We make robot joints and sell them through dealers to builders of legged robots, arms and exoskeletons. We need a geared servo joint actuator with its motor driver inside, for one limb joint.

1. Volume: 1,500 a year.
2. Reduction 48:1, which our customers' control software assumes.
3. Output torque: 20.5 N m without limit of time, 28 N m for 300 s, 75 N m for 2 s.
4. Speed 570 degrees per second unloaded at 48 V DC, with endless rotation.
5. The output carries 900 N sideways, acting up to 25 mm ahead of its face, and separately a 225 N pull along the axis (23 kg hung on it).
6. Body diameter 80 mm, to suit limb shells already on sale. Overall length at most 80 mm. Mass at most 900 g.
7. Output face: six M4 threads on a 32 mm circle and a 10 mm centring recess. Link makers will drill for any further location we publish.
8. Front mounting: eight M4 threads on a 70 mm circle round a 62 mm pilot, 21.5 mm behind the output face. Rear mounting: eight M3 threads on a 74 mm circle. Both patterns start 22.5 degrees from the connectors' centre line.
9. Existing harnesses plug in: XT30 for power, and a 2 x 2 plug of 2 mm pitch for CAN and RS485.
10. The joint knows its output angle at switch-on without moving. Backlash at most 15 arcmin.
11. Indoor use, dry and dusty. Gear grease stays in, and dust stays out of the gears.
12. A dealer can change the driver with hand tools and no soldering.
13. Parts and labour at most 320 euros.

We have CNC lathes and mills, broaching, presses, a winding bench and an assembly room. Regular suppliers cast, forge, mould, extrude, stamp, print, cut gears, heat-treat, coat and populate boards.

---

## What 75 N m and 900 N ask

- Motor torque at the peak: 75 / 48 = 1.56 N m before losses. Motor speed: 570 / 6 x 48 = 4,560 rpm.
- The side load bends the output whenever it acts ahead of the face, so it sizes the output bearings.
- The length limit of 80 mm must hold motor, gears and driver. That decides the layout.

## Fitting 48:1 and a motor into 80 mm

| Choice | Taken | Alternative, and why it loses |
|---|---|---|
| Gear type | Two planetary stages | One stage at 48:1: three planets would overlap, as each radius is 0.96 of the orbit and 0.87 is the limit. A strain-wave set is a costly bought item against 320 euros |
| Split | 8 x 6, the 6 at the output | 6 x 8: in the same 48 mm ring the last sun shrinks from 9.6 to 6.9 mm pitch diameter |
| Motor | Outer rotor | Inner rotor inside the same 68 mm: 9 mm of iron and slots all round leaves a 50 mm gap diameter, about 0.7 of the torque |
| First stage | Inside the stator | Ahead of the stator: 10 mm longer, so 81 mm |
| Output sensing | Thin rod to the rear board | Sensor at the front: its leads must get past the gears |

From the front come the output, second stage, motor with the first stage inside it, and driver. The length is 71 mm, of which 3.5 mm is locating dowels.

## Planet pins that are also the link's dowels

The second stage has 16, 32 and 80 teeth of module 0.6, with planets on a 14.4 mm radius. Each pin carries 75 / (3 x 0.0144) = 1.74 kN at the peak. The three 5 mm pins run through the output flange and stand 3.5 mm proud, so planet load goes straight to the link. Shear is 1,740 / 19.6 = 89 MPa.

Each planet turns on 13 loose needles in its own hardened bore. A full row holds more needles than a caged one.

The first stage has 12, 36 and 84 teeth of module 0.4. Its pins carry 12.5 / (3 x 0.0096) = 434 N, so drawn-cup needle bearings do.

Each planet carrier is two plates, with three pins pressed through both. Interference leaves no room for pitch error, so each pair is screwed together, reamed in one run, marked and kept together. A spare is therefore a pair.

Backlash from tooth play is 0.025 / 14.4 + 0.04 / 9.6 / 6 = 2.4 mrad, or 8.4 arcmin. Needle play adds about 3.6.

## Holding the output straight

Two 6808 ball bearings stand 20.2 mm apart, one on each side of the second stage. With 900 N acting 25 mm ahead, the rear one carries 900 x 31.5 / 20.2 = 1.40 kN and the front one 2.30 kN. Against a static rating of about 3.4 kN the margin is 1.5. A crossed-roller bearing would be stiffer, but works against the cost aim.

The 225 N pull passes from the cage to the front bearing, then through a picked shim to the cap and its eight M2.5 screws. The rear bearing floats.

## Keeping the torque from turning the case

The output ring gear reacts 75 x 5/6 = 62.5 N m. Four 2.5 mm spring pins on a 57 mm circle take 550 N each, without counting friction. If the joint is mounted by its rear, all 75 N m crosses the finned ring. Two pins at each end, 37.5 mm from the axis, take 1.0 kN each. One pin holds 2.19 kN in single shear.

## Motor

The stator is 60 mm across with 24 slots, and the rotor has 28 magnets across a 0.4 mm gap. On sine currents, a winding that reaches 4,560 rpm at 48 V gives about 0.866 x 48 / 477 = 0.087 N m per ampere of phase crest. The driver's 20.2 A peak then gives 1.76 N m against 1.56 N m plus gear losses. At 28 N m the motor needs 0.58 N m, or 6.7 A before losses, against 6.5 A rated. Unless that rating proves to be an rms value, winding and driver need a higher one. Saturation and heating must be tested.

The rotor runs in a 694 on the first sun's nose and a 6702 in the rear plate, 18.7 mm apart. A wave washer takes up the stack's tolerance.

## Two angles on one board

A 2 mm rod, fixed in the flange, passes through both suns and carries a disc magnet under a chip on the axis. This gives the output's absolute angle at switch-on. A ring magnet on the rotor faces a second chip 9.5 mm off the axis. A steel sleeve between the magnets keeps the fields apart.

## Leads past a spinning rotor

Three phase leads and two thermistor leads start at the winding's front, outside which the rotor turns. They rise in a channel of the finned ring, inside a plug that walls them off, and run inward under the rear plate. Pins on the board enter the plug, so the driver lifts off after four cover screws and four board screws. No cable crosses the joint.

The bridge uses 100 V switches on the 48 V supply. A gap pad takes their heat to the rear plate.

## Materials and processes at 1,500 a year

| Pieces | Material | Process, and what it asks |
|---|---|---|
| Front housing, rear plate, front cap, gear cover | 6061-T6 | Turned and milled; bearing seats and spigots stay round and coaxial |
| Driver cover | 6061-T6 | Milled; 2.2 mm inside corners |
| Finned ring | 6063-T6 | Extruded, sawn, ends turned; constant section, so one die replaces milling 48 slots |
| Both ring gears | 42CrMo4, bought tempered | Turned and broached; teeth run through, and no quench distorts them |
| Planets, suns | 16MnCr5 | Turned, hobbed, case-hardened, ground |
| Output flange and cage | 7075-T6 | Turned, milled, reamed as a pair |
| Input carrier and cage | 42CrMo4 | Turned, milled, reamed as a pair; the carrier is also broached |
| Laminations | M270-35A | Stamped |
| Rotor disc | 7075-T6 | Turned, milled, broached |
| Rotor yoke, encoder shield | S235 | Turned, zinc plated |
| Encoder rod; magnet holder | 303; 6061-T6 | Turned; the rod is also ground |
| Motor plug | PA12 | Printed; no mould to pay off |
| Driver board | FR4, four layers | Populated and soldered |

Bearings, needles, pins, magnets, connectors and screws are bought.

## Assembly and service

Each gear stage is meshed and greased on the bench and goes in as a cartridge: the first from the rear, the second from the front. The front cap closes the output end. Stator, rotor, plug, finned ring and rear plate follow, then the encoder rod, board and cover. The rod is bonded through a vent in the flange, where a punch can free it later.

## Check against the brief

| Target | Verdict |
|---|---|
| 48:1 | Met: 8 x 6 |
| 20.5, 28 and 75 N m | Not shown: 28 N m needs 6.7 A before losses against 6.5 A rated; heat and saturation are to be tested |
| 570 degrees/s, endless | Speed to be tested; rotation has no stop |
| 900 N at 25 mm | Bearings hold by calculation, static margin 1.5; the case's screwed joints are to be tested |
| 225 N pull | To be tested |
| 80 mm diameter, 80 mm length | Met: 80 and 71 mm |
| 900 g | Met at 777 g |
| Mounting faces, connectors | Met |
| Angle at switch-on | Met |
| 15 arcmin | 12 calculated; to be tested across a lot |
| Grease in, dust out | To be tested: one sealed bearing and a gap seal |
| Driver change | Met; both encoders must then be calibrated again |
| 1,500 a year | Not shown: only the extrusion and the laminations need dies, but the hours per joint must be worked out |
| 320 euros | Not costed, and must be before release; extruded fins, ring gears cut from tempered steel, ball bearings and the printed plug serve it |

Still open:

- There is no brake, so a raised load can fall when power is cut. The manual warns of this, and requires a brake or support in any robot where the fall could hurt someone. The client must still say whether that is enough.
- The driver's room is open at the connector window, so I claim no IP number. Against dust the board needs a coating, or the sockets a seal; neither is in the model yet.
- There is no fuse or inrush limiter; the robot must supply both, which its builders have yet to confirm. Braking energy returns to its supply.
- The ring gears' unhardened flanks see an estimated 840 MPa at the peak, so wear needs an endurance test. If they fail it, they must be nitrided.
- The phase pins are rated 20 A and see 20.2 A for 2 s. If that proves to be an rms value and not a crest, they need a higher rating, or the maker's figure for 2 s.

design.py (build123d, millimetres) builds the pieces and their assembly, and ends with product, the parts list, where each made piece names the folder of its shop programs. Its other words: bodies: what moves as one, the first standing still; joins: how the copies of a body hold; joints: a tree, each at 0 in the pose drawn; flexible: thin and springy; couples: gears, screws, belts and cables; cables: drawn only; order: each copy with the way it comes from, and how far; show: about six seconds of the product at work; stands: false if it is held, hung or bolted down; mounted: what a wall, door or bench holds; planet: wheels on a carrier; part_of: the larger machine; in_place: wound, tied or threaded where it sits; yearly: how many are made in a year; spec: the ratings, loads, sizes and flows of such a product; drives: what moves each axis; tools: tool points with their payload; tolerances: datums, sizes and fits that matter, by piece. Part 1 of 2:

FILE: design.py
"""Geared servo joint, 80 mm: outer-rotor motor, two planetary stages (8 x 6 = 48:1), driver and two encoders."""

import math

from build123d import *


# ---- Fits, on the diameter, but SLIP on each side
PRESS = 0.04  # the input ring gear in the hub
SLIP = 0.05
BOND = 0.05
PILOT = 0.03  # spigots that line up bearings
PIN_GRIP = 0.03  # a ground pin in a hole from an undersize reamer, which runs through both plates of its carrier
SEAT_GRIP = 0.01  # k5 or N6, on the one ring of each bearing that is pressed
SEAT_PLAY = 0.02  # f6 or F7, on the other ring, which slides
BEARING_NIP = 0.04  # the cap's lip meets its shim before the cap meets the ring gear
PRINT_PLAY = 0.4  # round the motor plug
END_GAP = 0.3  # beside a bearing ring that floats
LEAD = 0.3  # lead-in chamfer
BREAK = 0.2  # broken edge
THREADS = {2: (0.4, 2.4), 2.5: (0.45, 2.9), 3: (0.5, 3.4), 4: (0.7, 4.5)}  # ISO metric: pitch, clearance hole

# ---- Bought bearings: bore, outside, width
B6808 = (40, 52, 7)
B6706 = (30, 37, 4)
B6702 = (15, 21, 4)
B694 = (4, 11, 4)
MR62 = (2, 6, 2.5)
HK0306, HK0306_WALL, HK0306_NEEDLES = (3, 6.5, 6), 0.4, 8
NEEDLE_D, NEEDLE_L, NEEDLES, NEEDLE_PLAY = 1.5, 9.8, 13, 0.01  # a full row in each output planet, picked by grade for this play
SHIM_BORE, SHIM_D, SHIM_T = 49, 51.8, 0.2  # picked for each unit, to give the nip
SPRING_PIN_D, SPRING_PIN_L, SPRING_PIN_WALL, SPRING_PIN_SLOT = 2.5, 8, 0.5, 0.3  # ISO 8752
WAVE_BORE, WAVE_D, WAVE_T, WAVES = 18.8, 20.8, 0.25, 4
WAVE_ROOM, WAVE_NIP = 0.7, 0.2  # its working height, and how far it is drawn into its seat

# ---- The outside, from the output to the rear
BODY_D = 80
DOWEL_D, DOWEL_L, DOWEL_PROUD = 5, 28, 3.5
FLANGE_D, FLANGE_PROUD = 42, 1
GEARBOX_D, CAP_L, RING2_L = 62, 6.5, 14
LUG_L, RIM_L = 9.5, 4
FIN_L = 17
PLATE_T = 4.5
COVER_D, COVER_L = 57, 11

Z_FLANGE = DOWEL_PROUD
Z_CAP = Z_FLANGE + FLANGE_PROUD
Z_RING2 = Z_CAP + CAP_L
Z_HOUSING = Z_RING2 + RING2_L
Z_FINS = Z_HOUSING + LUG_L + RIM_L
Z_PLATE = Z_FINS + FIN_L
Z_COVER = Z_PLATE + PLATE_T

# ---- Gears: stage 1 lies in the stator hub, stage 2 in the bare steel ring
PRESSURE_ANGLE = 20
SHIFT = 0.4  # + on the suns, - on planets and rings
MODULE1, SUN1, PLANET1, RING1, FACE1, BACKLASH1 = 0.4, 12, 36, 84, 6.5, 0.04
MODULE2, SUN2, PLANET2, RING2, FACE2, BACKLASH2 = 0.6, 16, 32, 80, 10, 0.025
PLANETS = 3
RING_ADDENDUM = 0.8  # in modules, short to clear the planets' root fillets
ORBIT1 = MODULE1 * (SUN1 + PLANET1) / 2
ORBIT2 = MODULE2 * (SUN2 + PLANET2) / 2
RATIO1 = 1 + RING1 / SUN1
RATIO2 = 1 + RING2 / SUN2
WASHER1_D, WASHER2_D, WASHER_T, END_PLAY = 9, 12, 0.5, 0.2  # they bear on the planets' faces, outside the needles
SUN1_BORE, SPLINE1_D, SPLINE1_L = 2.3, 5.4, 5
SUN2_L, SUN2_BORE, SPLINE2_D, SPLINE2_L = 21.5, 2.5, 10.4, 7
SPLINE_PLAY = 0.03
GREASE_GAP = 0.2  # what the teeth sweep clear

OUTPUT_ANGLE = 75
CARRIER_ANGLE = 180 / SUN2 + RATIO2 * OUTPUT_ANGLE
ROTOR_ANGLE = 180 / SUN1 + RATIO1 * CARRIER_ANGLE

# ---- Front cap
CAP_LIP, CAP_GAP, CAP_EDGE = 2, 0.3, 0.8
CAP_SCREWS, CAP_SCREW, CAP_SCREW_L, CAP_PCD = 8, 2.5, 25, 57
CAP_NOTCH_W, CAP_NOTCH_DEPTH = 6, 1.5
CAP_RELIEF_D = SHIM_BORE  # the lip bears on the outer ring only
OFF_AXIS = 22.5  # lugs, cap screws and rear threads stand half a pitch off the axes

# ---- Output flange and its cage
FLANGE_T = FLANGE_PROUD + CAP_LIP + B6808[2]
FLANGE_PCD, FLANGE_THREADS, FLANGE_THREAD, FLANGE_THREAD_L = 32, 6, 4, 6
PILOT_D, PILOT_DEPTH = 10, 2
CAGE2_SCREW, CAGE2_SCREW_L, CAGE2_HEAD_D, CAGE2_HEAD_DEPTH = 3, 12, 6, 3.3
CAGE2_D, CAGE2_POST_BORE, CAGE2_WINDOW_D, CAGE2_BORE = 42, 24, 24, 19
CAGE2_POST_L = FACE2 + 2 * WASHER_T + END_PLAY
CAGE2_PLATE_END = DOWEL_L - DOWEL_PROUD - FLANGE_T
CAGE2_HOLLOW_D, CAGE2_THREAD_L = 35, 6.5
Z_CAGE2 = Z_FLANGE + FLANGE_T
Z_BEARING_OUT = Z_CAP + CAP_LIP

# ---- Output ring gear
RING2_RECESS = Z_CAGE2 - Z_RING2
RING2_COLLAR_D, RING2_COLLAR_L = 57, 2.5  # carries the bearing under its balls, and centres the cap
RING2_SPIGOT_L, RING_PINS = 1.5, 4
RING_PIN_HOLE_L = SPRING_PIN_L / 2 + 0.5
OUTPUT_SEAT_D = B6808[1] + SEAT_PLAY
Z_BEARING_CAGE = Z_HOUSING + RING2_SPIGOT_L + BREAK

# ---- Front housing
LUGS, LUG_ROOT_D, LUG_W, LUG_TIP_W, LUG_TAPER_R, LUG_FILLET = 8, 63, 7.2, 4, 36, 3
LUG_PCD, LUG_THREAD, LUG_THREAD_L = 70, 4, 8
CAP_THREAD_L = 7
HOUSING_RECESS = Z_BEARING_CAGE + B6808[2] + END_GAP - Z_HOUSING
HOUSING_LIP_D, HOUSING_LIP_T = 35, 1
HOUSING_FLOOR, HOUSING_L = 11, 25
HUB_D, HUB_SHOULDER_D, HUB_SHOULDER, HUB_FLAT = 42, 44, 15, 0.5
CASE_BORE, SPIGOT_BORE, SPIGOT_L = 70, 67, 1
CASE_SCREWS, CASE_SCREW, CASE_SCREW_L, CASE_PCD = 4, 3, 22, 74
CASE_PIN_PCD, CASE_PIN_ANGLES, CASE_PIN_DEPTH = 75, (86.5, 93.5), 3  # a pair at each end of the finned ring carries the torque
DIAGONAL = 45  # case and cover screws
Z_BEARING_CARRIER = Z_HOUSING + HOUSING_RECESS + HOUSING_LIP_T

# ---- Input ring gear, carrier and cage
RING1_D, RING1_L = 38, 9
RING1_LUGS, RING1_LUG_W, RING1_LUG_L, RING1_LUG_D = 4, 5, 2, 41.4
RING1_NECK_D, RING1_LUG_FILLET, RING1_SLOT_CLEAR = 36.4, 1.1, 0.3
CARRIER_HUB_D, CARRIER_HUB_L, CARRIER_COLLAR_D, CARRIER_T = 15, 6.5, 31.5, 5
PIN1_D, PIN1_L = 3, 15
CAGE1_D, CAGE1_POST_BORE, CAGE1_WINDOW_D, CAGE1_BORE, CAGE1_L = 30, 18, 16, 12, 10
CAGE1_THREAD_L = 7
CAGE1_POST_L = FACE1 + 2 * WASHER_T + END_PLAY
CAGE1_SCREW, CAGE1_SCREW_L, CAGE1_PCD, CAGE1_HEAD_D, CAGE1_HEAD_DEPTH = 2.5, 8, 23.5, 5, 2.7
Z_RING1 = Z_BEARING_CARRIER + B6706[2]
Z_CARRIER = Z_BEARING_CARRIER - CARRIER_HUB_L
Z_CAGE1 = Z_BEARING_CARRIER + CARRIER_T
Z_SUN1 = Z_CAGE1 - BREAK - B694[2]

# ---- Gear cover: it shuts the hub behind stage 1, with a gap seal round the rotor's hub
GEAR_COVER_BORE, GEAR_COVER_NECK_D, GEAR_COVER_ROOM, GEAR_COVER_T, SEAL_GAP = 35, 11, 2.5, 0.8, 0.15
Z_GEAR_COVER = Z_RING1 + RING1_L

# ---- Motor: 24 slots, 14 pole pairs
STATOR_D, SLOTS, LAMINATIONS, LAMINATION_T = 60, 24, 28, 0.35
BACK_IRON, TOOTH_W, SHOE_T, SLOT_MOUTH, SLOT_FILLET = 2, 3, 1, 1.8, 0.3
STACK_L = LAMINATIONS * LAMINATION_T
COIL_FROM, COIL_TO, COIL_BUILD = 23.4, 28.6, 1.2  # radii, layer
COAT_FROM, COAT_TO, COAT_T = 22.4, 29.2, 0.2  # radii, layer
LINK_T, LINK_W = 1.5, 2  # the ring of coil links and the star point
POLES, AIR_GAP, MAGNET_T, MAGNET_L, MAGNET_W = 28, 0.4, 2, 10, 6
ROTOR_D, YOKE_L = 68, 12
YOKE_BORE = STATOR_D + 2 * (AIR_GAP + MAGNET_T)
DISC_D, DISC_T, DISC_HOLES, DISC_HOLE_D, DISC_HOLE_PCD = 66, 2, 6, 14, 42
SKIRT_BORE, COMB_L = 61.5, 2  # the skirt centres the yoke, and its fingers space the magnets
ROTOR_HUB_D, ROTOR_STEP, ROTOR_STEP_D = 9, 0.5, 16.5
DISC_FRONT = COMB_L + YOKE_L - MAGNET_L
ROTOR_SEAT = DISC_FRONT + DISC_T + ROTOR_STEP
Z_STATOR = Z_HOUSING + HUB_SHOULDER
Z_ROTOR = Z_STATOR + MAGNET_L - COMB_L
SUN1_L = Z_ROTOR + SPLINE1_L - Z_SUN1

# ---- Encoders
RING_MAGNET = (13, 18, 2)
ROD_MAGNET_D, ROD_MAGNET_T, HOLDER_D, HOLDER_L = 4, 2, 5.5, 4
SHIELD_BORE, SHIELD_D, SHIELD_L, SHIELD_PROUD = 8, 11, 4, 1  # a steel sleeve keeps the output magnet's field from the rotor's chip
ROTOR_MAGNET_AT = ROTOR_SEAT + B6702[2] + ROTOR_STEP
ROTOR_L = ROTOR_MAGNET_AT + RING_MAGNET[2]
SHIELD_AT = ROTOR_L + SHIELD_PROUD - SHIELD_L
ROD_BEARING_AT = SPLINE1_L + ROTOR_STEP
ROD_D, ROD_GRIP, ROD_VENT_D = 2, 5, 1.5  # the vent takes the glue, and a punch at a service
Z_ROD = Z_CAGE2 - ROD_GRIP
Z_MAGNETS = Z_ROTOR + ROTOR_MAGNET_AT
ROD_L = Z_MAGNETS - Z_ROD
CHIP_W, CHIP_T = 3, 0.9  # QFN-16
ROTOR_CHIP_AT = (0, 9.5)

# ---- Finned ring
FIN_ANGLES = (15, 20, 25, 30, 35)  # from each axis, both ways
FIN_T, FIN_ROOT_D, SHALLOW_ROOT_D, FIN_FILLET = 1.2, 72.8, 77.6, 0.6
WIDE_LAND, NARROW_LAND = 18.6, 8.6  # degrees
CHANNEL_W, CHANNEL_R, CHANNEL_FILLET = 9, 38.3, 1  # channel behind three of the wide lands, for the leads and for lightness

# ---- Rear plate
PLATE_EDGE = 0.6
REAR_THREADS, REAR_THREAD = 8, 3
CASE_NOTCH_W, CASE_NOTCH_DEPTH = 6, 3
POCKET_IN_D, POCKET_OUT_D, POCKET_DEPTH, POCKET_FILLET, POCKET_EDGE = 59, 74.6, 3.5, 2, 0.2
THREAD_RIB_W, THREAD_BOSS_D, SCREW_RIB_W, SCREW_BOSS_D, SOLID_BAND_W = 1.2, 5.4, 2.8, 8, 16.4
COLLAR_BORE, COLLAR_L, COLLAR_GAP = 51.6, 1.5, 13  # the cover's pilot, parted at the cover's bosses
PLATE_BOSS_D, PLATE_BOSS_L, PLATE_LIP_D, PLATE_WELL_D, PLATE_WELL_DEPTH = 25, 0.5, 19.4, 48, 2.5
PLATE_SPIGOT_L, LEAD_WAY_DEPTH, LEAD_WAY_FILLET = 2, 3, 2
STANDOFF_D, STANDOFF_L, STANDOFF_THREAD_L = 4.5, 3, 5
PAD_AT, PAD_SIZE = (17.5, 0), (5, 16)  # heat path under the bridge
PAD_T = STANDOFF_L - COLLAR_L

# ---- Driver cover
COVER_BORE, COVER_TOP, COVER_EDGE, COVER_FLAT, WINDOW_W = 54, 1, 1, 25.5, 30
COVER_SCREWS, COVER_SCREW, COVER_SCREW_L, COVER_PCD = 4, 2, 12, 52
COVER_NOTCH_W, COVER_NOTCH_DEPTH = 4.4, 2
COVER_BOSS_D, COVER_FILLET, WINDOW_RUNOUT = 6.2, 2.2, 6

# ---- Driver board and its sockets
BOARD_D, BOARD_T, TAB_W, TAB_Y, TAB_FILLET = 52, 1.2, 22, -25.5, 1.2
BOARD_NOTCH_D = 7.6
BOARD_SCREW, BOARD_SCREW_L, BOARD_HOLE_D, BOARD_SCREW_GRID = 2, 5, 2.2, (28, 27)
Z_BOARD = Z_COVER + STANDOFF_L
Z_PARTS = Z_BOARD + BOARD_T
SOCKET_Y = -25.4  # both mouths
LEG_L = 2.2
XT_X, XT_W, XT_H, XT_L, XT_LIFT, XT_WALL, XT_DEPTH, XT_KEY = 4, 10.2, 5.2, 9, 0.3, 0.6, 6, 1.3  # Amass XT30PW-M
XT_PITCH, XT_PIN_D, XT_LEG_D, XT_LEG_Y, XT_LEG_HOLE = 5, 2, 1.6, 13.1, 1.9
XT_EAR_W, XT_EAR_L, XT_EAR_H, XT_PEG_PITCH, XT_PEG_Y, XT_PEG_D, XT_PEG_HOLE = 13.4, 2, 3.6, 11, 3.1, 0.8, 1
BUS_X, BUS_W, BUS_H, BUS_L, BUS_WALL, BUS_DEPTH = -6.3, 6, 5.3, 6.5, 0.6, 5  # JST PHD pattern, 2 x 2
BUS_PITCH, BUS_PIN, BUS_ROW, BUS_LEG_Y, BUS_LEG_HOLE = 2, 0.5, 1.5, 7.5, 0.8
BUS_LATCH_W, BUS_LATCH_L = 3.6, 2.5

# ---- Leads from the winding, and their plug: a leg in the finned ring's channel, an arm under the rear plate, a nose through it
PHASE_SLOTS, SENSOR_SLOTS = (-2, 0, 2), (-1, 1)  # their places side by side
PHASE_D, SENSOR_D, PHASE_HOLE, SENSOR_HOLE = 1.5, 0.6, 1.6, 0.7  # lead and pin, and the pin's hole in the board
LEAD_PAD_X, LEAD_PAD_PITCH, LEAD_PITCH, LEAD_RISE_X, LEAD_BEND, LEAD_ROOM = 23, 2.5, 1.25, 36.8, 4.6, 0.9
PLUG_WALL, PLUG_BACK_X, PLUG_FAN_X, PLUG_NOSE_W = 0.9, 37, 26.5, 4
PLUG_EAR_AT, PLUG_EAR_D, PLUG_SCREW, PLUG_SCREW_L, INSERT_D, INSERT_L = (20.5, 10.5), 5.6, 2, 4, 3, 3
PHASE_SOCKET_D, SENSOR_SOCKET_D, RECEPTACLE_L, RECEPTACLE_DEPTH, RECEPTACLE_PLAY = 2.2, 1, 6.5, 4.5, 0.1
BOARD_PIN_L, BOARD_PIN_TAIL, BOARD_PIN_COLLAR = 4.5, 2, 0.5
THERMISTOR = (2, 3.2, 0.7)
BEDDING_L = 8
PLUG_NOSE_L = 2 * max(PHASE_SLOTS) * LEAD_PAD_PITCH
Z_LEADS = Z_PLATE + LEAD_WAY_DEPTH / 2 - BREAK
Z_RECEPTACLES = Z_LEADS - LEAD_ROOM

UP = (Align.CENTER, Align.CENTER, Align.MIN)
DOWN = (Align.CENTER, Align.CENTER, Align.MAX)
OUTWARD = (Align.MIN, Align.CENTER)


# ---------------------------------------------------------------- shared features


def polar(radius, angle):
    return radius * math.cos(math.radians(angle)), radius * math.sin(math.radians(angle))


def bolt_circle(diameter, count, start=0):
    return [polar(diameter / 2, start + 360 * k / count) for k in range(count)]


def from_rear(points, z):
    """Places for holes that are drilled toward the output."""
    return Locations(*[Location((x, y, z)) for x, y in points])


def from_front(points, z):
    """Places for holes that are drilled toward the driver."""
    return Locations(*[Location((x, y, z), (180, 0, 0)) for x, y in points])


def hole(d, depth, mouth=0):
    Cylinder(d / 2, depth, align=DOWN, mode=Mode.SUBTRACT)
    if mouth:
        Cone(d / 2, d / 2 + mouth, mouth, align=DOWN, mode=Mode.SUBTRACT)


def tap_drill(size):
    return round(size - THREADS[size][0], 2)


def drilled_depth(size, length):
    return round(length + 2 * THREADS[size][0], 1)


def tapped(size, length):
    hole(tap_drill(size), drilled_depth(size, length))
    hole(size, length, BREAK)


def lathe_section(outside, inside):
    """Half section of a turned piece. Both lists run from front to rear, in corners (diameter, z, chamfer, radius)."""
    corners = outside + inside[::-1]
    with BuildSketch(Plane.XZ) as section:
        with BuildLine():
            Polyline(*[(c[0] / 2, c[1]) for c in corners], close=True)
        make_face()
        for d, z, *edge in corners:
            if any(edge):
                corner = section.vertices().sort_by_distance((d / 2, z, 0))[0]
                chamfer(corner, edge[0]) if edge[0] else fillet(corner, edge[1])
    return section.sketch


def plain_ring(bore, outer, length, edge):
    return [(outer, 0, edge), (outer, length, edge)], [(bore, 0, edge), (bore, length, edge)]


def edge_notches(pcd, count, start, width):
    """Counterbores that run out through the rim."""
    with BuildSketch() as notches:
        with PolarLocations(pcd / 2 + width / 2, count, start):
            SlotCenterToCenter(width, width)
    return notches.sketch


def rounded(sketch, radius):
    """The sketch as a cutter of that radius leaves it."""
    return Sketch([face for part in sketch.faces() for face in offset(offset(part, -radius, mode=Mode.PRIVATE), radius, mode=Mode.PRIVATE).faces()])


def tip_d(module, count, shift):
    return round(module * (count + 2 + 2 * shift), 3)


def root_d(module, count, shift):
    return round(module * (count - 2.5 + 2 * shift), 3)


def ring_bore(module, count):
    return round(module * (count - 2 * RING_ADDENDUM - 2 * SHIFT), 3)


def involute_teeth(module, count, shift, thinning, diameters):
    """Teeth with one on +X. diameters: bottom of the gap, start and end of the flank, top of the tooth."""
    bottom, start, end, top = (d / 2 for d in diameters)
    alpha, pitch_r = math.radians(PRESSURE_ANGLE), module * count / 2
    base_r = pitch_r * math.cos(alpha)
    start = max(start, base_r)

    def half_angle(r):
        roll = math.acos(base_r / r)
        at_pitch = (math.pi / 2 + 2 * shift * math.tan(alpha)) / count - thinning / (2 * pitch_r)
        return math.degrees(at_pitch + math.tan(alpha) - alpha - math.tan(roll) + roll)

    radii = [start + (end - start) * k / 3 for k in range(4)]
    edges = []
    for k in range(count):
        at, step = 360 * k / count, 360 / count
        rising = [polar(r, at - half_angle(r)) for r in radii]
        falling = [polar(r, at + half_angle(r)) for r in radii[::-1]]
        edges += [
            Edge.make_spline([Vector(p) for p in rising]),
            Edge.make_three_point_arc(rising[-1], polar(top, at), falling[0]),
            Edge.make_spline([Vector(p) for p in falling]),
            Edge.make_three_point_arc(falling[-1], polar(bottom, at + step / 2), polar(start, at + step - half_angle(start))),
        ]
    return Face(Wire(edges))


def gear_outline(module, count, shift, backlash):
    """Hobbed teeth with round roots; the blank's diameter gives their tips."""
    root, tip = root_d(module, count, shift), tip_d(module, count, shift) + 0.1 * module
    return involute_teeth(module, count, shift, backlash / 2, (root, root + 0.6 * module, tip, tip))


def ring_outline(module, count, backlash):
    """The broach of a ring gear; the bore gives the teeth's tips."""
    bore, root = ring_bore(module, count) - 0.1 * module, tip_d(module, count, -SHIFT) + 0.5 * module
    return involute_teeth(module, count, -SHIFT, -backlash / 2, (bore, bore, root - 0.4 * module, root))


def spline_bore(module, count):
    return math.floor(10 * (root_d(module, count, SHIFT) + 0.5 * module)) / 10


def spline_outline(module, count, backlash, major):
    """The broach for a sun's teeth, where their tips are turned down to a spline."""
    minor = spline_bore(module, count) + 0.1 * module
    return involute_teeth(module, count, SHIFT, backlash / 2 - SPLINE_PLAY, (minor, minor + 0.6 * module, major + BOND, major + BOND))


def cage_windows(orbit, window_d):
    with BuildSketch() as windows:
        with PolarLocations(orbit, PLANETS):
            Circle(window_d / 2)
    return windows.sketch


CAP_HOLES = bolt_circle(CAP_PCD, CAP_SCREWS, OFF_AXIS)
RING_PIN_HOLES = bolt_circle(CAP_PCD, RING_PINS)
LUG_HOLES = bolt_circle(LUG_PCD, LUGS, OFF_AXIS)
CASE_HOLES = bolt_circle(CASE_PCD, CASE_SCREWS, DIAGONAL)
CASE_PIN_HOLES = [polar(CASE_PIN_PCD / 2, angle) for angle in CASE_PIN_ANGLES]
REAR_HOLES = bolt_circle(CASE_PCD, REAR_THREADS, OFF_AXIS)
COVER_HOLES = bolt_circle(COVER_PCD, COVER_SCREWS, DIAGONAL)
BOARD_HOLES = [(x * BOARD_SCREW_GRID[0] / 2, y * BOARD_SCREW_GRID[1] / 2) for x in (1, -1) for y in (1, -1)]
DOWEL_HOLES = bolt_circle(2 * ORBIT2, PLANETS)
CAGE2_HOLES = bolt_circle(FLANGE_PCD, PLANETS, 180 / PLANETS)
FLANGE_HOLES = bolt_circle(FLANGE_PCD, FLANGE_THREADS, 180 / FLANGE_THREADS)
PIN1_HOLES = bolt_circle(2 * ORBIT1, PLANETS)
CAGE1_HOLES = bolt_circle(CAGE1_PCD, PLANETS, 180 / PLANETS)
DISC_WINDOWS = bolt_circle(DISC_HOLE_PCD, DISC_HOLES)
PHASE_PADS = [(LEAD_PAD_X, slot * LEAD_PAD_PITCH) for slot in PHASE_SLOTS]
SENSOR_PADS = [(LEAD_PAD_X, slot * LEAD_PAD_PITCH) for slot in SENSOR_SLOTS]
PLUG_HOLES = [(PLUG_EAR_AT[0], k * PLUG_EAR_AT[1]) for k in (-1, 1)]
XT_LEGS = [(XT_X + k * XT_PITCH / 2, SOCKET_Y + XT_LEG_Y) for k in (-1, 1)]
XT_PEGS = [(XT_X + k * XT_PEG_PITCH / 2, SOCKET_Y + XT_PEG_Y) for k in (-1, 1)]
BUS_LEGS = [(BUS_X + k * BUS_PITCH / 2, SOCKET_Y + BUS_LEG_Y + row * BUS_PITCH) for row in (0, 1) for k in (-1, 1)]


# ---------------------------------------------------------------- the case

HOUSING_RIM = LUG_L + RIM_L
RING1_SEAT = Z_RING1 - Z_HOUSING
RING1_SLOT_FLOOR = RING1_SEAT + RING1_L - RING1_LUG_L - RING1_SLOT_CLEAR
HOUSING_PROFILE = (
    [(BODY_D, 0, BREAK), (BODY_D, HOUSING_RIM, BREAK), (CASE_BORE - PILOT, HOUSING_RIM), (CASE_BORE - PILOT, HOUSING_RIM + SPIGOT_L, LEAD),
     (HUB_SHOULDER_D, HOUSING_RIM + SPIGOT_L), (HUB_SHOULDER_D, HUB_SHOULDER), (HUB_D - BOND, HUB_SHOULDER), (HUB_D - BOND, HOUSING_L, LEAD)],
    [(OUTPUT_SEAT_D, 0, LEAD), (OUTPUT_SEAT_D, HOUSING_RECESS), (HOUSING_LIP_D, HOUSING_RECESS), (HOUSING_LIP_D, HOUSING_RECESS + HOUSING_LIP_T),
     (B6706[1] + SEAT_PLAY, HOUSING_RECESS + HOUSING_LIP_T), (B6706[1] + SEAT_PLAY, RING1_SEAT, BREAK), (RING1_D, RING1_SEAT), (RING1_D, HOUSING_L, LEAD)],
)


def lug_outline():
    """The tips run past the rim, whose turned face they share."""
    tip_x = math.sqrt((BODY_D / 2) ** 2 - (LUG_TIP_W / 2) ** 2)
    past = 1
    past_w = LUG_TIP_W / 2 - past * (LUG_W - LUG_TIP_W) / 2 / (tip_x - LUG_TAPER_R)
    half = [(0, LUG_W / 2), (LUG_TAPER_R, LUG_W / 2), (tip_x + past, past_w)]
    with BuildSketch() as lugs:
        Circle(LUG_ROOT_D / 2)
        with PolarLocations(0, LUGS, OFF_AXIS):
            Polygon(*[(x, -y) for x, y in half], *half[::-1], align=None)
        fillet([v for v in lugs.vertices() if abs(math.hypot(v.X, v.Y) - LUG_ROOT_D / 2) < 0.01 and abs(v.Y) > 1], LUG_FILLET)
    return lugs.sketch


def housing_well():
    """Room for the winding, and the leads' way out to the finned ring's channel."""
    with BuildSketch() as well:
        Circle(SPIGOT_BORE / 2)
        with Locations((CHANNEL_R / 2, 0)):
            RectangleRounded(CHANNEL_R, CHANNEL_W, LEAD_WAY_FILLET)
        Circle(HUB_SHOULDER_D / 2, mode=Mode.SUBTRACT)
    return well.sketch


def make_front_housing():
    with BuildPart() as housing:
        revolve(lathe_section(*HOUSING_PROFILE), Axis.Z)
        with BuildSketch():
            Circle(BODY_D)
            add(lug_outline(), mode=Mode.SUBTRACT)
        extrude(amount=LUG_L, mode=Mode.SUBTRACT)
        with BuildSketch(Plane.XY.offset(HOUSING_FLOOR)):
            add(housing_well())
        extrude(amount=HUB_SHOULDER - HOUSING_FLOOR, mode=Mode.SUBTRACT)
        with BuildSketch(Plane.XY.offset(RING1_SLOT_FLOOR)):  # slots for the input ring gear's lugs
            with PolarLocations(HUB_D / 2, RING1_LUGS, DIAGONAL):
                Rectangle(2 * (HUB_D - RING1_D), RING1_LUG_W)
        extrude(amount=HOUSING_L, mode=Mode.SUBTRACT)
        with BuildSketch(Plane.XY.offset(HUB_SHOULDER)):  # flat that clocks the stator
            with PolarLocations(HUB_D / 2 - HUB_FLAT - BOND, 1, 180):
                Rectangle(HUB_D, HUB_D, align=OUTWARD)
        extrude(amount=HOUSING_L, mode=Mode.SUBTRACT)
        with from_front(LUG_HOLES, 0):
            tapped(LUG_THREAD, LUG_THREAD_L)
        with from_front(CAP_HOLES, 0):
            tapped(CAP_SCREW, CAP_THREAD_L)
        with from_front(RING_PIN_HOLES, 0):
            hole(SPRING_PIN_D, RING_PIN_HOLE_L, BREAK)
        with from_rear(CASE_HOLES, HOUSING_RIM):
            hole(CASE_SCREW, RIM_L)
        with from_rear(CASE_PIN_HOLES, HOUSING_RIM):
            hole(SPRING_PIN_D, CASE_PIN_DEPTH, BREAK)
    return housing.part


def fin_section(bore):
    """The extruded section: eight groups of six slots, a port for each case screw, a channel behind each wide land but the pinned one."""
    first, last = WIDE_LAND / 2, DIAGONAL - NARROW_LAND / 2
    with BuildSketch() as group:
        Polygon((0, 0), polar(BODY_D, first), polar(BODY_D, last), align=None)
        Circle(FIN_ROOT_D / 2, mode=Mode.SUBTRACT)
        for angle in FIN_ANGLES:
            Rectangle(2 * BODY_D, FIN_T, rotation=angle, mode=Mode.SUBTRACT)
        with BuildSketch(mode=Mode.SUBTRACT):  # the slot in line with a rear thread is shallow
            Polygon((0, 0), polar(BODY_D, FIN_ANGLES[1]), polar(BODY_D, FIN_ANGLES[2]), align=None)
            Circle(SHALLOW_ROOT_D / 2, mode=Mode.INTERSECT)
        fillet([v for v in group.vertices() if math.hypot(v.X, v.Y) < BODY_D / 2], FIN_FILLET)
        mirror(about=Plane.XZ)
    with BuildSketch() as section:
        Circle(BODY_D / 2)
        with PolarLocations(0, CASE_SCREWS):
            add(group.sketch, mode=Mode.SUBTRACT)
        land_edges = [polar(BODY_D / 2, 90 * k + side * angle) for k in range(CASE_SCREWS) for side in (1, -1) for angle in (first, last)]
        fillet([section.vertices().sort_by_distance((*edge, 0))[0] for edge in land_edges], FIN_FILLET)
        Circle(bore / 2, mode=Mode.SUBTRACT)
        port = THREADS[CASE_SCREW][1]
        with PolarLocations(CASE_PCD / 2 - port / 2, CASE_SCREWS, DIAGONAL):
            SlotCenterToCenter(port, port, mode=Mode.SUBTRACT)
        with PolarLocations(CHANNEL_R / 2, CASE_SCREWS - 1, 180, 270):
            RectangleRounded(CHANNEL_R, CHANNEL_W, CHANNEL_FILLET, mode=Mode.SUBTRACT)
    return section.sketch


FIN_PIN_HOLE_L = SPRING_PIN_L - CASE_PIN_DEPTH + 0.5


def make_finned_ring():
    with BuildPart() as ring:
        extrude(fin_section(CASE_BORE), FIN_L)
        with from_front([(0, 0)], 0):
            Cone(CASE_BORE / 2 - BREAK, CASE_BORE / 2 + LEAD, LEAD + BREAK, align=DOWN, mode=Mode.SUBTRACT)
        with from_rear([(0, 0)], FIN_L):
            Cone(CASE_BORE / 2 - BREAK, CASE_BORE / 2 + LEAD, LEAD + BREAK, align=DOWN, mode=Mode.SUBTRACT)
        with from_front(CASE_PIN_HOLES, 0):
            hole(SPRING_PIN_D, FIN_PIN_HOLE_L, BREAK)
        with from_rear(CASE_PIN_HOLES, FIN_L):
            hole(SPRING_PIN_D, FIN_PIN_HOLE_L, BREAK)
    return ring.part


Z_WAVE_WASHER = Z_ROTOR + ROTOR_SEAT + B6702[2]
PLATE_SEAT = Z_WAVE_WASHER + WAVE_ROOM - Z_PLATE
PLATE_SEAT_D = B6702[1] + SEAT_PLAY
COLLAR_D = COVER_BORE - 2 * SLIP
PLATE_PROFILE = (
    [(CASE_BORE - PILOT, -PLATE_SPIGOT_L, LEAD), (CASE_BORE - PILOT, 0), (BODY_D, 0, BREAK), (BODY_D, PLATE_T, 0, PLATE_EDGE),
     (COLLAR_D, PLATE_T), (COLLAR_D, PLATE_T + COLLAR_L, LEAD), (COLLAR_BORE, PLATE_T + COLLAR_L)],
    [(SPIGOT_BORE, -PLATE_SPIGOT_L, LEAD), (SPIGOT_BORE, -PLATE_BOSS_L), (PLATE_SEAT_D, -PLATE_BOSS_L, LEAD), (PLATE_SEAT_D, PLATE_SEAT),
     (PLATE_LIP_D, PLATE_SEAT), (PLATE_LIP_D, PLATE_T + COLLAR_L)],
)


def plate_pockets():
    """Lightening pockets between ribs; the band over the leads stays solid."""
    with BuildSketch() as pockets:
        Circle(POCKET_OUT_D / 2)
        Circle(POCKET_IN_D / 2, mode=Mode.SUBTRACT)
        Rectangle(BODY_D, SOLID_BAND_W, align=OUTWARD, mode=Mode.SUBTRACT)
        with PolarLocations(0, REAR_THREADS - 2, OFF_AXIS + 360 / REAR_THREADS, 360 - 2 * 360 / REAR_THREADS):
            Rectangle(BODY_D, THREAD_RIB_W, align=OUTWARD, mode=Mode.SUBTRACT)
        with PolarLocations(0, CASE_SCREWS, DIAGONAL):
            Rectangle(BODY_D, SCREW_RIB_W, align=OUTWARD, mode=Mode.SUBTRACT)
        with Locations(*REAR_HOLES):
            Circle(THREAD_BOSS_D / 2, mode=Mode.SUBTRACT)
        with Locations(*CASE_HOLES):
            Circle(SCREW_BOSS_D / 2, mode=Mode.SUBTRACT)
        with Locations((0, CASE_PIN_HOLES[0][1])):  # over the case pins
            SlotCenterToCenter(math.dist(*CASE_PIN_HOLES), THREAD_BOSS_D, mode=Mode.SUBTRACT)
    return rounded(pockets.sketch, POCKET_FILLET)


def collar_gaps():
    with BuildSketch() as gaps:
        with PolarLocations(COVER_PCD / 2, COVER_SCREWS, DIAGONAL):
            Rectangle(COVER_BOSS_D, COLLAR_GAP)
    return gaps.sketch


def plug_nose(play=0):
    with BuildSketch() as nose:
        with Locations((LEAD_PAD_X, 0)):
            SlotCenterToCenter(PLUG_NOSE_L, PLUG_NOSE_W + play, rotation=90)
    return nose.sketch


def plug_fan(start_x, end_x, play):
    """The leads' trough, seen along the axis; it widens from the leg toward the nose."""
    wide, narrow = (PLUG_NOSE_L + PLUG_NOSE_W + play) / 2, (CHANNEL_W - PRINT_PLAY + play) / 2
    half = [(start_x, wide), (PLUG_FAN_X, wide), (LEAD_RISE_X - LEAD_BEND, narrow), (end_x, narrow)]
    return Face(Wire.make_polygon([(x, -y) for x, y in half] + half[::-1]))


def plug_outline(end_x, play=0):
    with BuildSketch() as outline:
        add(plug_fan(PLUG_EAR_AT[0], end_x, play))
        with Locations((PLUG_EAR_AT[0], 0)):
            SlotCenterToCenter(2 * PLUG_EAR_AT[1], PLUG_EAR_D + play, rotation=90)
    return outline.sketch


def lead_way():
    """Under the plate, for the plug's arm."""
    return rounded(plug_outline(CHANNEL_R, PRINT_PLAY), LEAD_WAY_FILLET)


def make_rear_plate():
    with BuildPart() as plate:
        revolve(lathe_section(*PLATE_PROFILE), Axis.Z)
        with BuildSketch(Plane.XY.offset(PLATE_T)):  # floor under the board
            Circle(COLLAR_BORE / 2)
            add(collar_gaps())
            with Locations(PAD_AT):
                Rectangle(*PAD_SIZE, mode=Mode.SUBTRACT)
        extrude(amount=COLLAR_L, mode=Mode.SUBTRACT)
        with BuildSketch(Plane.XY.offset(PLATE_T)):
            with Locations(*BOARD_HOLES):
                Circle(STANDOFF_D / 2)
        extrude(amount=STANDOFF_L)
        with BuildSketch(Plane.XY.offset(PLATE_T)):
            add(plate_pockets())
        extrude(amount=-POCKET_DEPTH, mode=Mode.SUBTRACT)
        rim = plate.faces().filter_by(Plane.XY).filter_by_position(Axis.Z, PLATE_T, PLATE_T).sort_by(SortBy.AREA)[-1]
        chamfer([edge for wire in rim.inner_wires() if wire.distance_to((0, 0, PLATE_T)) > COLLAR_D / 2 + 1 for edge in wire.edges()], POCKET_EDGE)
        with BuildSketch(Plane.XY.offset(PLATE_T)):
            add(edge_notches(CASE_PCD, CASE_SCREWS, DIAGONAL, CASE_NOTCH_W))
        extrude(amount=-CASE_NOTCH_DEPTH, mode=Mode.SUBTRACT)
        for outer_d, floor in ((SPIGOT_BORE, 0), (PLATE_WELL_D, PLATE_WELL_DEPTH)):  # hollow round the bearing boss
            with BuildSketch(Plane.XY.offset(-PLATE_BOSS_L)):
                Circle(outer_d / 2)
                Circle(PLATE_BOSS_D / 2, mode=Mode.SUBTRACT)
            extrude(amount=PLATE_BOSS_L + floor, mode=Mode.SUBTRACT)
        with BuildSketch(Plane.XY.offset(-PLATE_SPIGOT_L)):
            add(lead_way())
        extrude(amount=PLATE_SPIGOT_L + LEAD_WAY_DEPTH, mode=Mode.SUBTRACT)
        extrude(plug_nose(PRINT_PLAY), PLATE_T, mode=Mode.SUBTRACT)
        with from_rear(PLUG_HOLES, PLATE_T):
            hole(THREADS[PLUG_SCREW][1], PLATE_T)
        with from_front(CASE_PIN_HOLES, 0):
            hole(SPRING_PIN_D, CASE_PIN_DEPTH, BREAK)
        with from_rear(CASE_HOLES, PLATE_T):
            hole(THREADS[CASE_SCREW][1], PLATE_T)
        with from_rear(REAR_HOLES, PLATE_T):
            hole(REAR_THREAD, PLATE_T, BREAK)
        with from_rear(COVER_HOLES, PLATE_T):
            hole(COVER_SCREW, PLATE_T, BREAK)
        with from_rear(BOARD_HOLES, PLATE_T + STANDOFF_L):
            hole(BOARD_SCREW, STANDOFF_THREAD_L, BREAK)
    return plate.part


COVER_PROFILE = [(COVER_D, 0, BREAK), (COVER_D, COVER_L, 0, COVER_EDGE)], [(0, 0), (0, COVER_L)]


def cover_room():
    with BuildSketch() as room:
        Circle(COVER_BORE / 2)
        with Locations(*COVER_HOLES):
            Circle(COVER_BOSS_D / 2, mode=Mode.SUBTRACT)
    with BuildSketch() as opened:
        add(rounded(room.sketch, COVER_FILLET))
        Rectangle(WINDOW_W, COVER_D / 2 + WINDOW_RUNOUT, align=(Align.CENTER, Align.MAX))
    return opened.sketch


def make_driver_cover():
    with BuildPart() as cover:
        revolve(lathe_section(*COVER_PROFILE), Axis.Z)
        extrude(cover_room(), COVER_L - COVER_TOP, mode=Mode.SUBTRACT)
        with BuildSketch(Plane.YZ):  # the flat over the sockets, and its chamfer
            Polygon((-COVER_D, 0), (-COVER_FLAT, 0), (-COVER_FLAT, COVER_L - LEAD), (LEAD - COVER_FLAT, COVER_L), (-COVER_D, COVER_L), align=None)
        extrude(amount=WINDOW_W / 2, both=True, mode=Mode.SUBTRACT)
        with BuildSketch(Plane.XY.offset(COVER_L)):
            add(edge_notches(COVER_PCD, COVER_SCREWS, DIAGONAL, COVER_NOTCH_W))
        extrude(amount=-COVER_NOTCH_DEPTH, mode=Mode.SUBTRACT)
        with from_rear(COVER_HOLES, COVER_L):
            hole(THREADS[COVER_SCREW][1], COVER_L)
    return cover.part


CAP_SHIM_SEAT = CAP_LIP - SHIM_T + BEARING_NIP
CAP_RECESS = CAP_L - RING2_COLLAR_L - BREAK
CAP_PROFILE = (
    [(GEARBOX_D, 0, 0, CAP_EDGE), (GEARBOX_D, CAP_L, BREAK)],
    [(FLANGE_D + 2 * CAP_GAP, 0, LEAD), (FLANGE_D + 2 * CAP_GAP, CAP_LIP - SHIM_T - BREAK), (CAP_RELIEF_D, CAP_LIP - SHIM_T - BREAK), (CAP_RELIEF_D, CAP_SHIM_SEAT),
     (B6808[1] + 2 * SLIP, CAP_SHIM_SEAT), (B6808[1] + 2 * SLIP, CAP_RECESS, LEAD), (RING2_COLLAR_D, CAP_RECESS), (RING2_COLLAR_D, CAP_L, LEAD)],
)


def make_front_cap():
    with BuildPart() as cap:
        revolve(lathe_section(*CAP_PROFILE), Axis.Z)
        extrude(edge_notches(CAP_PCD, CAP_SCREWS, OFF_AXIS, CAP_NOTCH_W), CAP_NOTCH_DEPTH, mode=Mode.SUBTRACT)
        with from_front(CAP_HOLES, 0):
            hole(THREADS[CAP_SCREW][1], CAP_L)
    return cap.part


# ---------------------------------------------------------------- stage 2

RING2_END = RING2_L + RING2_SPIGOT_L
RING2_PROFILE = (
    [(RING2_COLLAR_D - PILOT, -RING2_COLLAR_L, LEAD), (RING2_COLLAR_D - PILOT, 0), (GEARBOX_D, 0, BREAK), (GEARBOX_D, RING2_L, BREAK),
     (OUTPUT_SEAT_D - PILOT, RING2_L), (OUTPUT_SEAT_D - PILOT, RING2_END, LEAD)],
    [(OUTPUT_SEAT_D, -RING2_COLLAR_L, LEAD), (OUTPUT_SEAT_D, RING2_RECESS), (ring_bore(MODULE2, RING2), RING2_RECESS, LEAD), (ring_bore(MODULE2, RING2), RING2_END, LEAD)],
)


def make_output_ring_gear():
    with BuildPart() as ring:
        revolve(lathe_section(*RING2_PROFILE), Axis.Z)
        extrude(ring_outline(MODULE2, RING2, BACKLASH2), RING2_END, mode=Mode.SUBTRACT)
        with from_rear(CAP_HOLES, RING2_L):
            hole(THREADS[CAP_SCREW][1], RING2_L + RING2_COLLAR_L)
        with from_rear(RING_PIN_HOLES, RING2_L):
            hole(SPRING_PIN_D, RING_PIN_HOLE_L, BREAK)
    return ring.part


FLANGE_SHOULDER = FLANGE_T - B6808[2]
FLANGE_PROFILE = (
    [(FLANGE_D, 0, LEAD), (FLANGE_D, FLANGE_SHOULDER), (B6808[0] + SEAT_GRIP, FLANGE_SHOULDER), (B6808[0] + SEAT_GRIP, FLANGE_T, LEAD)],
    [(0, 0), (0, FLANGE_T)],
)


def make_output_flange():
    with BuildPart() as flange:
        revolve(lathe_section(*FLANGE_PROFILE), Axis.Z)
        with from_front([(0, 0)], 0):
            hole(PILOT_D, PILOT_DEPTH, LEAD)
        with from_front(DOWEL_HOLES, 0):
            hole(DOWEL_D - PIN_GRIP, FLANGE_T, LEAD)
        with from_front(CAGE2_HOLES, 0):
            hole(THREADS[CAGE2_SCREW][1], FLANGE_T)
            hole(CAGE2_HEAD_D, CAGE2_HEAD_DEPTH)
        with from_front(FLANGE_HOLES, 0):
            tapped(FLANGE_THREAD, FLANGE_THREAD_L)
        with from_rear([(0, 0)], FLANGE_T):
            hole(ROD_D, ROD_GRIP, LEAD)
            hole(ROD_VENT_D, FLANGE_T)
    return flange.part


CAGE2_SHOULDER = Z_BEARING_CAGE - Z_CAGE2
CAGE2_L = CAGE2_SHOULDER + B6808[2]
CAGE2_PROFILE = (
    [(CAGE2_D, 0, BREAK), (CAGE2_D, CAGE2_SHOULDER, BREAK), (B6808[0] + SEAT_GRIP, CAGE2_SHOULDER), (B6808[0] + SEAT_GRIP, CAGE2_L, LEAD)],
    [(CAGE2_POST_BORE, 0), (CAGE2_POST_BORE, CAGE2_POST_L), (CAGE2_BORE, CAGE2_POST_L, LEAD), (CAGE2_BORE, CAGE2_PLATE_END, LEAD),
     (CAGE2_HOLLOW_D, CAGE2_PLATE_END), (CAGE2_HOLLOW_D, CAGE2_L, BREAK)],
)


def make_output_cage():
    with BuildPart() as cage:
        revolve(lathe_section(*CAGE2_PROFILE), Axis.Z)
        extrude(cage_windows(ORBIT2, CAGE2_WINDOW_D), CAGE2_POST_L, mode=Mode.SUBTRACT)
        with from_front(DOWEL_HOLES, CAGE2_POST_L):
            hole(DOWEL_D - PIN_GRIP, CAGE2_PLATE_END - CAGE2_POST_L, LEAD)
        with from_front(CAGE2_HOLES, 0):
            tapped(CAGE2_SCREW, CAGE2_THREAD_L)
    return cage.part


def planet_profile(module, count, face, bore, mouth):
    tip = tip_d(module, count, -SHIFT)
    return [(tip, 0, LEAD), (tip, face, LEAD)], [(bore, 0, mouth), (bore, face, mouth)]


def sun_profile(module, count, length, bore, spline_d, spline_l, journal=None):
    """journal: the bearing that its front end runs in. The bore's rear mouth leads the encoder rod in."""
    tip, shoulder = tip_d(module, count, SHIFT), length - spline_l
    front = [(journal[0] - SEAT_PLAY, 0, LEAD), (journal[0] - SEAT_PLAY, journal[2]), (tip, journal[2], LEAD)] if journal else [(tip, 0, LEAD)]
    return [*front, (tip, shoulder), (spline_d, shoulder), (spline_d, length, LEAD)], [(bore, 0), (bore, length, LEAD)]


PLANET2_BORE = DOWEL_D + 2 * NEEDLE_D + NEEDLE_PLAY
PLANET2_PROFILE = planet_profile(MODULE2, PLANET2, FACE2, PLANET2_BORE, BREAK)
SUN2_PROFILE = sun_profile(MODULE2, SUN2, SUN2_L, SUN2_BORE, SPLINE2_D, SPLINE2_L)


def make_output_planet():
    with BuildPart() as planet:
        revolve(lathe_section(*PLANET2_PROFILE), Axis.Z)
        extrude(gear_outline(MODULE2, PLANET2, -SHIFT, BACKLASH2), FACE2, mode=Mode.INTERSECT)
    return planet.part


def make_output_sun():
    with BuildPart() as sun:
        revolve(lathe_section(*SUN2_PROFILE), Axis.Z)
        extrude(gear_outline(MODULE2, SUN2, SHIFT, BACKLASH2), SUN2_L, mode=Mode.INTERSECT)
    return sun.part


# ---------------------------------------------------------------- stage 1

RING1_LUG_AT = RING1_L - RING1_LUG_L
RING1_PROFILE = (
    [(RING1_D + PRESS, 0, LEAD), (RING1_D + PRESS, RING1_LUG_AT), (RING1_LUG_D, RING1_LUG_AT, BREAK), (RING1_LUG_D, RING1_L, BREAK)],
    [(ring_bore(MODULE1, RING1), 0, BREAK), (ring_bore(MODULE1, RING1), RING1_L, LEAD)],
)


def ring_lug_outline():
    """Four lugs carry the ring's torque into the hub; the rim between them is cut back under the press fit."""
    with BuildSketch() as lugs:
        Circle(RING1_NECK_D / 2)
        with PolarLocations(0, RING1_LUGS, DIAGONAL):
            Rectangle(RING1_LUG_D / 2 + 1, RING1_LUG_W - 2 * SLIP, align=OUTWARD)
        fillet([v for v in lugs.vertices() if math.hypot(v.X, v.Y) < RING1_D / 2 and abs(v.Y) > 1], RING1_LUG_FILLET)
    return lugs.sketch

def make_input_ring_gear():
    with BuildPart() as ring:
        revolve(lathe_section(*RING1_PROFILE), Axis.Z)
        with BuildSketch(Plane.XY.offset(RING1_LUG_AT)):
            Circle(RING1_LUG_D)
            add(ring_lug_outline(), mode=Mode.SUBTRACT)
        extrude(amount=RING1_LUG_L, mode=Mode.SUBTRACT)
        extrude(ring_outline(MODULE1, RING1, BACKLASH1), RING1_L, mode=Mode.SUBTRACT)
    return ring.part


CARRIER_L = CARRIER_HUB_L + CARRIER_T
CARRIER_COLLAR = CARRIER_HUB_L + B6706[2]
CARRIER_SEAT = Z_SUN1 - Z_CARRIER
CARRIER_PROFILE = (
    [(CARRIER_HUB_D, 0, LEAD), (CARRIER_HUB_D, CARRIER_HUB_L), (B6706[0] + SEAT_GRIP, CARRIER_HUB_L, LEAD), (B6706[0] + SEAT_GRIP, CARRIER_COLLAR),
     (CARRIER_COLLAR_D, CARRIER_COLLAR), (CARRIER_COLLAR_D, CARRIER_L, BREAK)],
    [(spline_bore(MODULE2, SUN2), 0, LEAD), (spline_bore(MODULE2, SUN2), CARRIER_SEAT), (B694[1] - SEAT_GRIP, CARRIER_SEAT), (B694[1] - SEAT_GRIP, CARRIER_L, LEAD)],
)


def make_input_carrier():
    """It runs in one bearing, in the plane of the rotor's, so that the output sun can float between its planets."""
    with BuildPart() as carrier:
        revolve(lathe_section(*CARRIER_PROFILE), Axis.Z)
        extrude(spline_outline(MODULE2, SUN2, BACKLASH2, SPLINE2_D), CARRIER_SEAT, mode=Mode.SUBTRACT)
        with from_rear(PIN1_HOLES, CARRIER_L):
            hole(PIN1_D - PIN_GRIP, CARRIER_T, LEAD)
        with from_front(CAGE1_HOLES, CARRIER_HUB_L):
            hole(THREADS[CAGE1_SCREW][1], CARRIER_T)
            hole(CAGE1_HEAD_D, CAGE1_HEAD_DEPTH)
    return carrier.part


CAGE1_PROFILE = (
    [(CAGE1_D, 0, BREAK), (CAGE1_D, CAGE1_L, LEAD)],
    [(CAGE1_POST_BORE, 0), (CAGE1_POST_BORE, CAGE1_POST_L), (CAGE1_BORE, CAGE1_POST_L), (CAGE1_BORE, CAGE1_L, LEAD)],
)


def make_input_cage():
    with BuildPart() as cage:
        revolve(lathe_section(*CAGE1_PROFILE), Axis.Z)
        extrude(cage_windows(ORBIT1, CAGE1_WINDOW_D), CAGE1_POST_L, mode=Mode.SUBTRACT)
        with from_front(PIN1_HOLES, CAGE1_POST_L):
            hole(PIN1_D - PIN_GRIP, CAGE1_L - CAGE1_POST_L, LEAD)
        with from_front(CAGE1_HOLES, 0):
            tapped(CAGE1_SCREW, CAGE1_THREAD_L)
    return cage.part


PLANET1_PROFILE = planet_profile(MODULE1, PLANET1, FACE1, HK0306[1] - SEAT_GRIP, LEAD)
SUN1_PROFILE = sun_profile(MODULE1, SUN1, SUN1_L, SUN1_BORE, SPLINE1_D, SPLINE1_L, B694)


def make_input_planet():
    with BuildPart() as planet:
        revolve(lathe_section(*PLANET1_PROFILE), Axis.Z)
        extrude(gear_outline(MODULE1, PLANET1, -SHIFT, BACKLASH1), FACE1, mode=Mode.INTERSECT)
    return planet.part


def make_input_sun():
    with BuildPart() as sun:
        revolve(lathe_section(*SUN1_PROFILE), Axis.Z)
        extrude(gear_outline(MODULE1, SUN1, SHIFT, BACKLASH1), SUN1_L, mode=Mode.INTERSECT)
    return sun.part


GEAR_COVER_L = GEAR_COVER_ROOM + GEAR_COVER_T
GEAR_COVER_PROFILE = plain_ring(ROTOR_HUB_D + 2 * SEAL_GAP, RING1_D - BOND, GEAR_COVER_L, LEAD)


def make_gear_cover():
    with BuildPart() as cover:
        revolve(lathe_section(*GEAR_COVER_PROFILE), Axis.Z)
        with BuildSketch():
            Circle(GEAR_COVER_BORE / 2)
            Circle(GEAR_COVER_NECK_D / 2, mode=Mode.SUBTRACT)
        extrude(amount=GEAR_COVER_ROOM, mode=Mode.SUBTRACT)
    return cover.part


def make_grease(module, teeth, orbit, cage_d, post_bore, window_d, length):
    """What lies round one post of a cage, between two planets; the film on teeth and needles is left out"""
    sun, planet, ring = teeth
    with BuildSketch() as posts:
        Circle(cage_d / 2)
        Circle(post_bore / 2, mode=Mode.SUBTRACT)
        add(cage_windows(orbit, window_d), mode=Mode.SUBTRACT)
    with BuildPart() as grease:
        with BuildSketch():
            Polygon((0, 0), *[polar(BODY_D, k * 180 / PLANETS) for k in range(3)], align=None)
            Circle(ring_bore(module, ring) / 2 - GREASE_GAP, mode=Mode.INTERSECT)
            Circle(tip_d(module, sun, SHIFT) / 2 + GREASE_GAP, mode=Mode.SUBTRACT)
            add(cage_windows(orbit, tip_d(module, planet, -SHIFT) + 2 * GREASE_GAP), mode=Mode.SUBTRACT)
            add(posts.sketch, mode=Mode.SUBTRACT)
        extrude(amount=length)
    return grease.part


# ---------------------------------------------------------------- the motor


def stator_slot():
    """The slot between the tooth on +X and the next, open to the air gap."""
    pitch = 360 / SLOTS
    with BuildSketch() as slot:
        Polygon((0, 0), polar(STATOR_D, 0), polar(STATOR_D, pitch), align=None)
        Circle(STATOR_D / 2 - SHOE_T, mode=Mode.INTERSECT)
        Circle(HUB_D / 2 + BACK_IRON, mode=Mode.SUBTRACT)
        for angle in (0, pitch):
            Rectangle(2 * STATOR_D, TOOTH_W, rotation=angle, mode=Mode.SUBTRACT)
        fillet(slot.vertices(), SLOT_FILLET)
        with PolarLocations(STATOR_D / 2 - SHOE_T / 2, 1, pitch / 2):
            Rectangle(3 * SHOE_T, SLOT_MOUTH)
    return slot.sketch


def stator_bore():
    with BuildSketch() as bore:
        Circle(HUB_D / 2)
        with PolarLocations(HUB_D / 2 - HUB_FLAT, 1, 180):
            Rectangle(HUB_D, HUB_D, align=OUTWARD, mode=Mode.SUBTRACT)
    return bore.sketch


def make_stator_lamination():
    with BuildPart() as lamination:
        with BuildSketch():
            Circle(STATOR_D / 2)
            add(stator_bore(), mode=Mode.SUBTRACT)
            with PolarLocations(0, SLOTS):
                add(stator_slot(), mode=Mode.SUBTRACT)
        extrude(amount=LAMINATION_T)
    return lamination.part


def make_slot_insulation():
    """Epoxy powder, fused on the slots' walls and on both ends of the stack; z = 0 is the stack's front face."""
    with BuildSketch() as band:
        Circle(COAT_TO)
        Circle(COAT_FROM, mode=Mode.SUBTRACT)
    with BuildPart() as coat:
        with BuildSketch(Plane.XY.offset(-COAT_T)):
            add(band.sketch)
            with PolarLocations(0, SLOTS):
                add(offset(stator_slot(), -COAT_T, kind=Kind.INTERSECTION, mode=Mode.PRIVATE), mode=Mode.SUBTRACT)
        extrude(amount=STACK_L + 2 * COAT_T)
        with BuildSketch():
            Circle(STATOR_D / 2)
            with PolarLocations(0, SLOTS):
                add(stator_slot(), mode=Mode.SUBTRACT)
        extrude(amount=STACK_L, mode=Mode.SUBTRACT)
    return coat.part


COIL_END = COAT_T + COIL_BUILD


def make_winding():
    """A coil of 12 turns on each tooth, linked in three phases to a star; z = 0 is the stack's front face."""
    with BuildPart() as coil:
        with BuildSketch(Plane.YZ.offset(COIL_FROM)):
            with Locations((0, STACK_L / 2)):
                RectangleRounded(TOOTH_W + 2 * COIL_END, STACK_L + 2 * COIL_END, COIL_END)
                Rectangle(TOOTH_W + 2 * COAT_T, STACK_L + 2 * COAT_T, mode=Mode.SUBTRACT)
        extrude(amount=COIL_TO - COIL_FROM)
    with BuildPart() as winding:
        with PolarLocations(0, SLOTS):
            add(coil.part)
        with BuildSketch(Plane.XZ):
            with Locations((COIL_FROM + LINK_W / 2 + BREAK, -COIL_END - LINK_T / 2 + BREAK)):
                RectangleRounded(LINK_W, LINK_T + 2 * BREAK, LINK_T / 3)
        revolve(axis=Axis.Z)
    return winding.part


PLUG_FOOT = Z_HOUSING + HOUSING_FLOOR + END_GAP - Z_PLATE
PLUG_TROUGH_W = CHANNEL_W - PRINT_PLAY - 2 * PLUG_WALL
Z_LINKS = Z_STATOR - COIL_END - LINK_T / 2 - BREAK


def inside_lead_bend(distance):
    """Seen from the side: what lies more than that distance inside the leads' bend, toward the rotor."""
    with BuildSketch(Plane.XZ) as inside:
        with Locations((LEAD_RISE_X - distance, Z_LEADS - Z_PLATE - distance)):
            RectangleRounded(BODY_D, BODY_D, LEAD_BEND - distance, align=(Align.MAX, Align.MAX))
    return inside.sketch


def make_motor_plug():
    """A trough with its floor toward the rotor. It fits one way only, and the board plugs on to its nose; z = 0 is the rear plate's front face."""
    nose_top = Z_RECEPTACLES + RECEPTACLE_L - Z_PLATE
    with BuildPart() as trough:
        with BuildSketch(Plane.XY.offset(PLUG_FOOT)):
            add(plug_fan(LEAD_PAD_X + SENSOR_SOCKET_D / 4, BODY_D / 2, -2 * PLUG_WALL))
        extrude(amount=LEAD_WAY_DEPTH - PLUG_FOOT)
        extrude(inside_lead_bend(LEAD_ROOM), BODY_D / 2, both=True, mode=Mode.SUBTRACT)
    with BuildPart() as plug:
        with BuildSketch(Plane.XY.offset(LEAD_WAY_DEPTH)):
            add(plug_nose())
        extrude(amount=nose_top - LEAD_WAY_DEPTH)
        chamfer(plug.edges().group_by(Axis.Z)[-1], LEAD)
        with BuildSketch(Plane.XY.offset(PLUG_FOOT)):
            add(plug_outline(PLUG_BACK_X))
        extrude(amount=LEAD_WAY_DEPTH - PLUG_FOOT)
        extrude(inside_lead_bend(LEAD_ROOM + PLUG_WALL), BODY_D / 2, both=True, mode=Mode.SUBTRACT)
        add(trough.part, mode=Mode.SUBTRACT)
        with Locations((0, 0, Z_LINKS + LEAD_BEND - Z_PLATE)):  # the leads come in between its two feet
            Box(BODY_D, PLUG_TROUGH_W, FIN_L, align=DOWN, mode=Mode.SUBTRACT)
        for points, d in ((PHASE_PADS, PHASE_SOCKET_D), (SENSOR_PADS, SENSOR_SOCKET_D)):
            with from_rear(points, nose_top):
                hole(d + RECEPTACLE_PLAY, RECEPTACLE_L)
        with from_rear(PLUG_HOLES, LEAD_WAY_DEPTH):
            hole(INSERT_D, 2 * INSERT_L)
    return plug.part
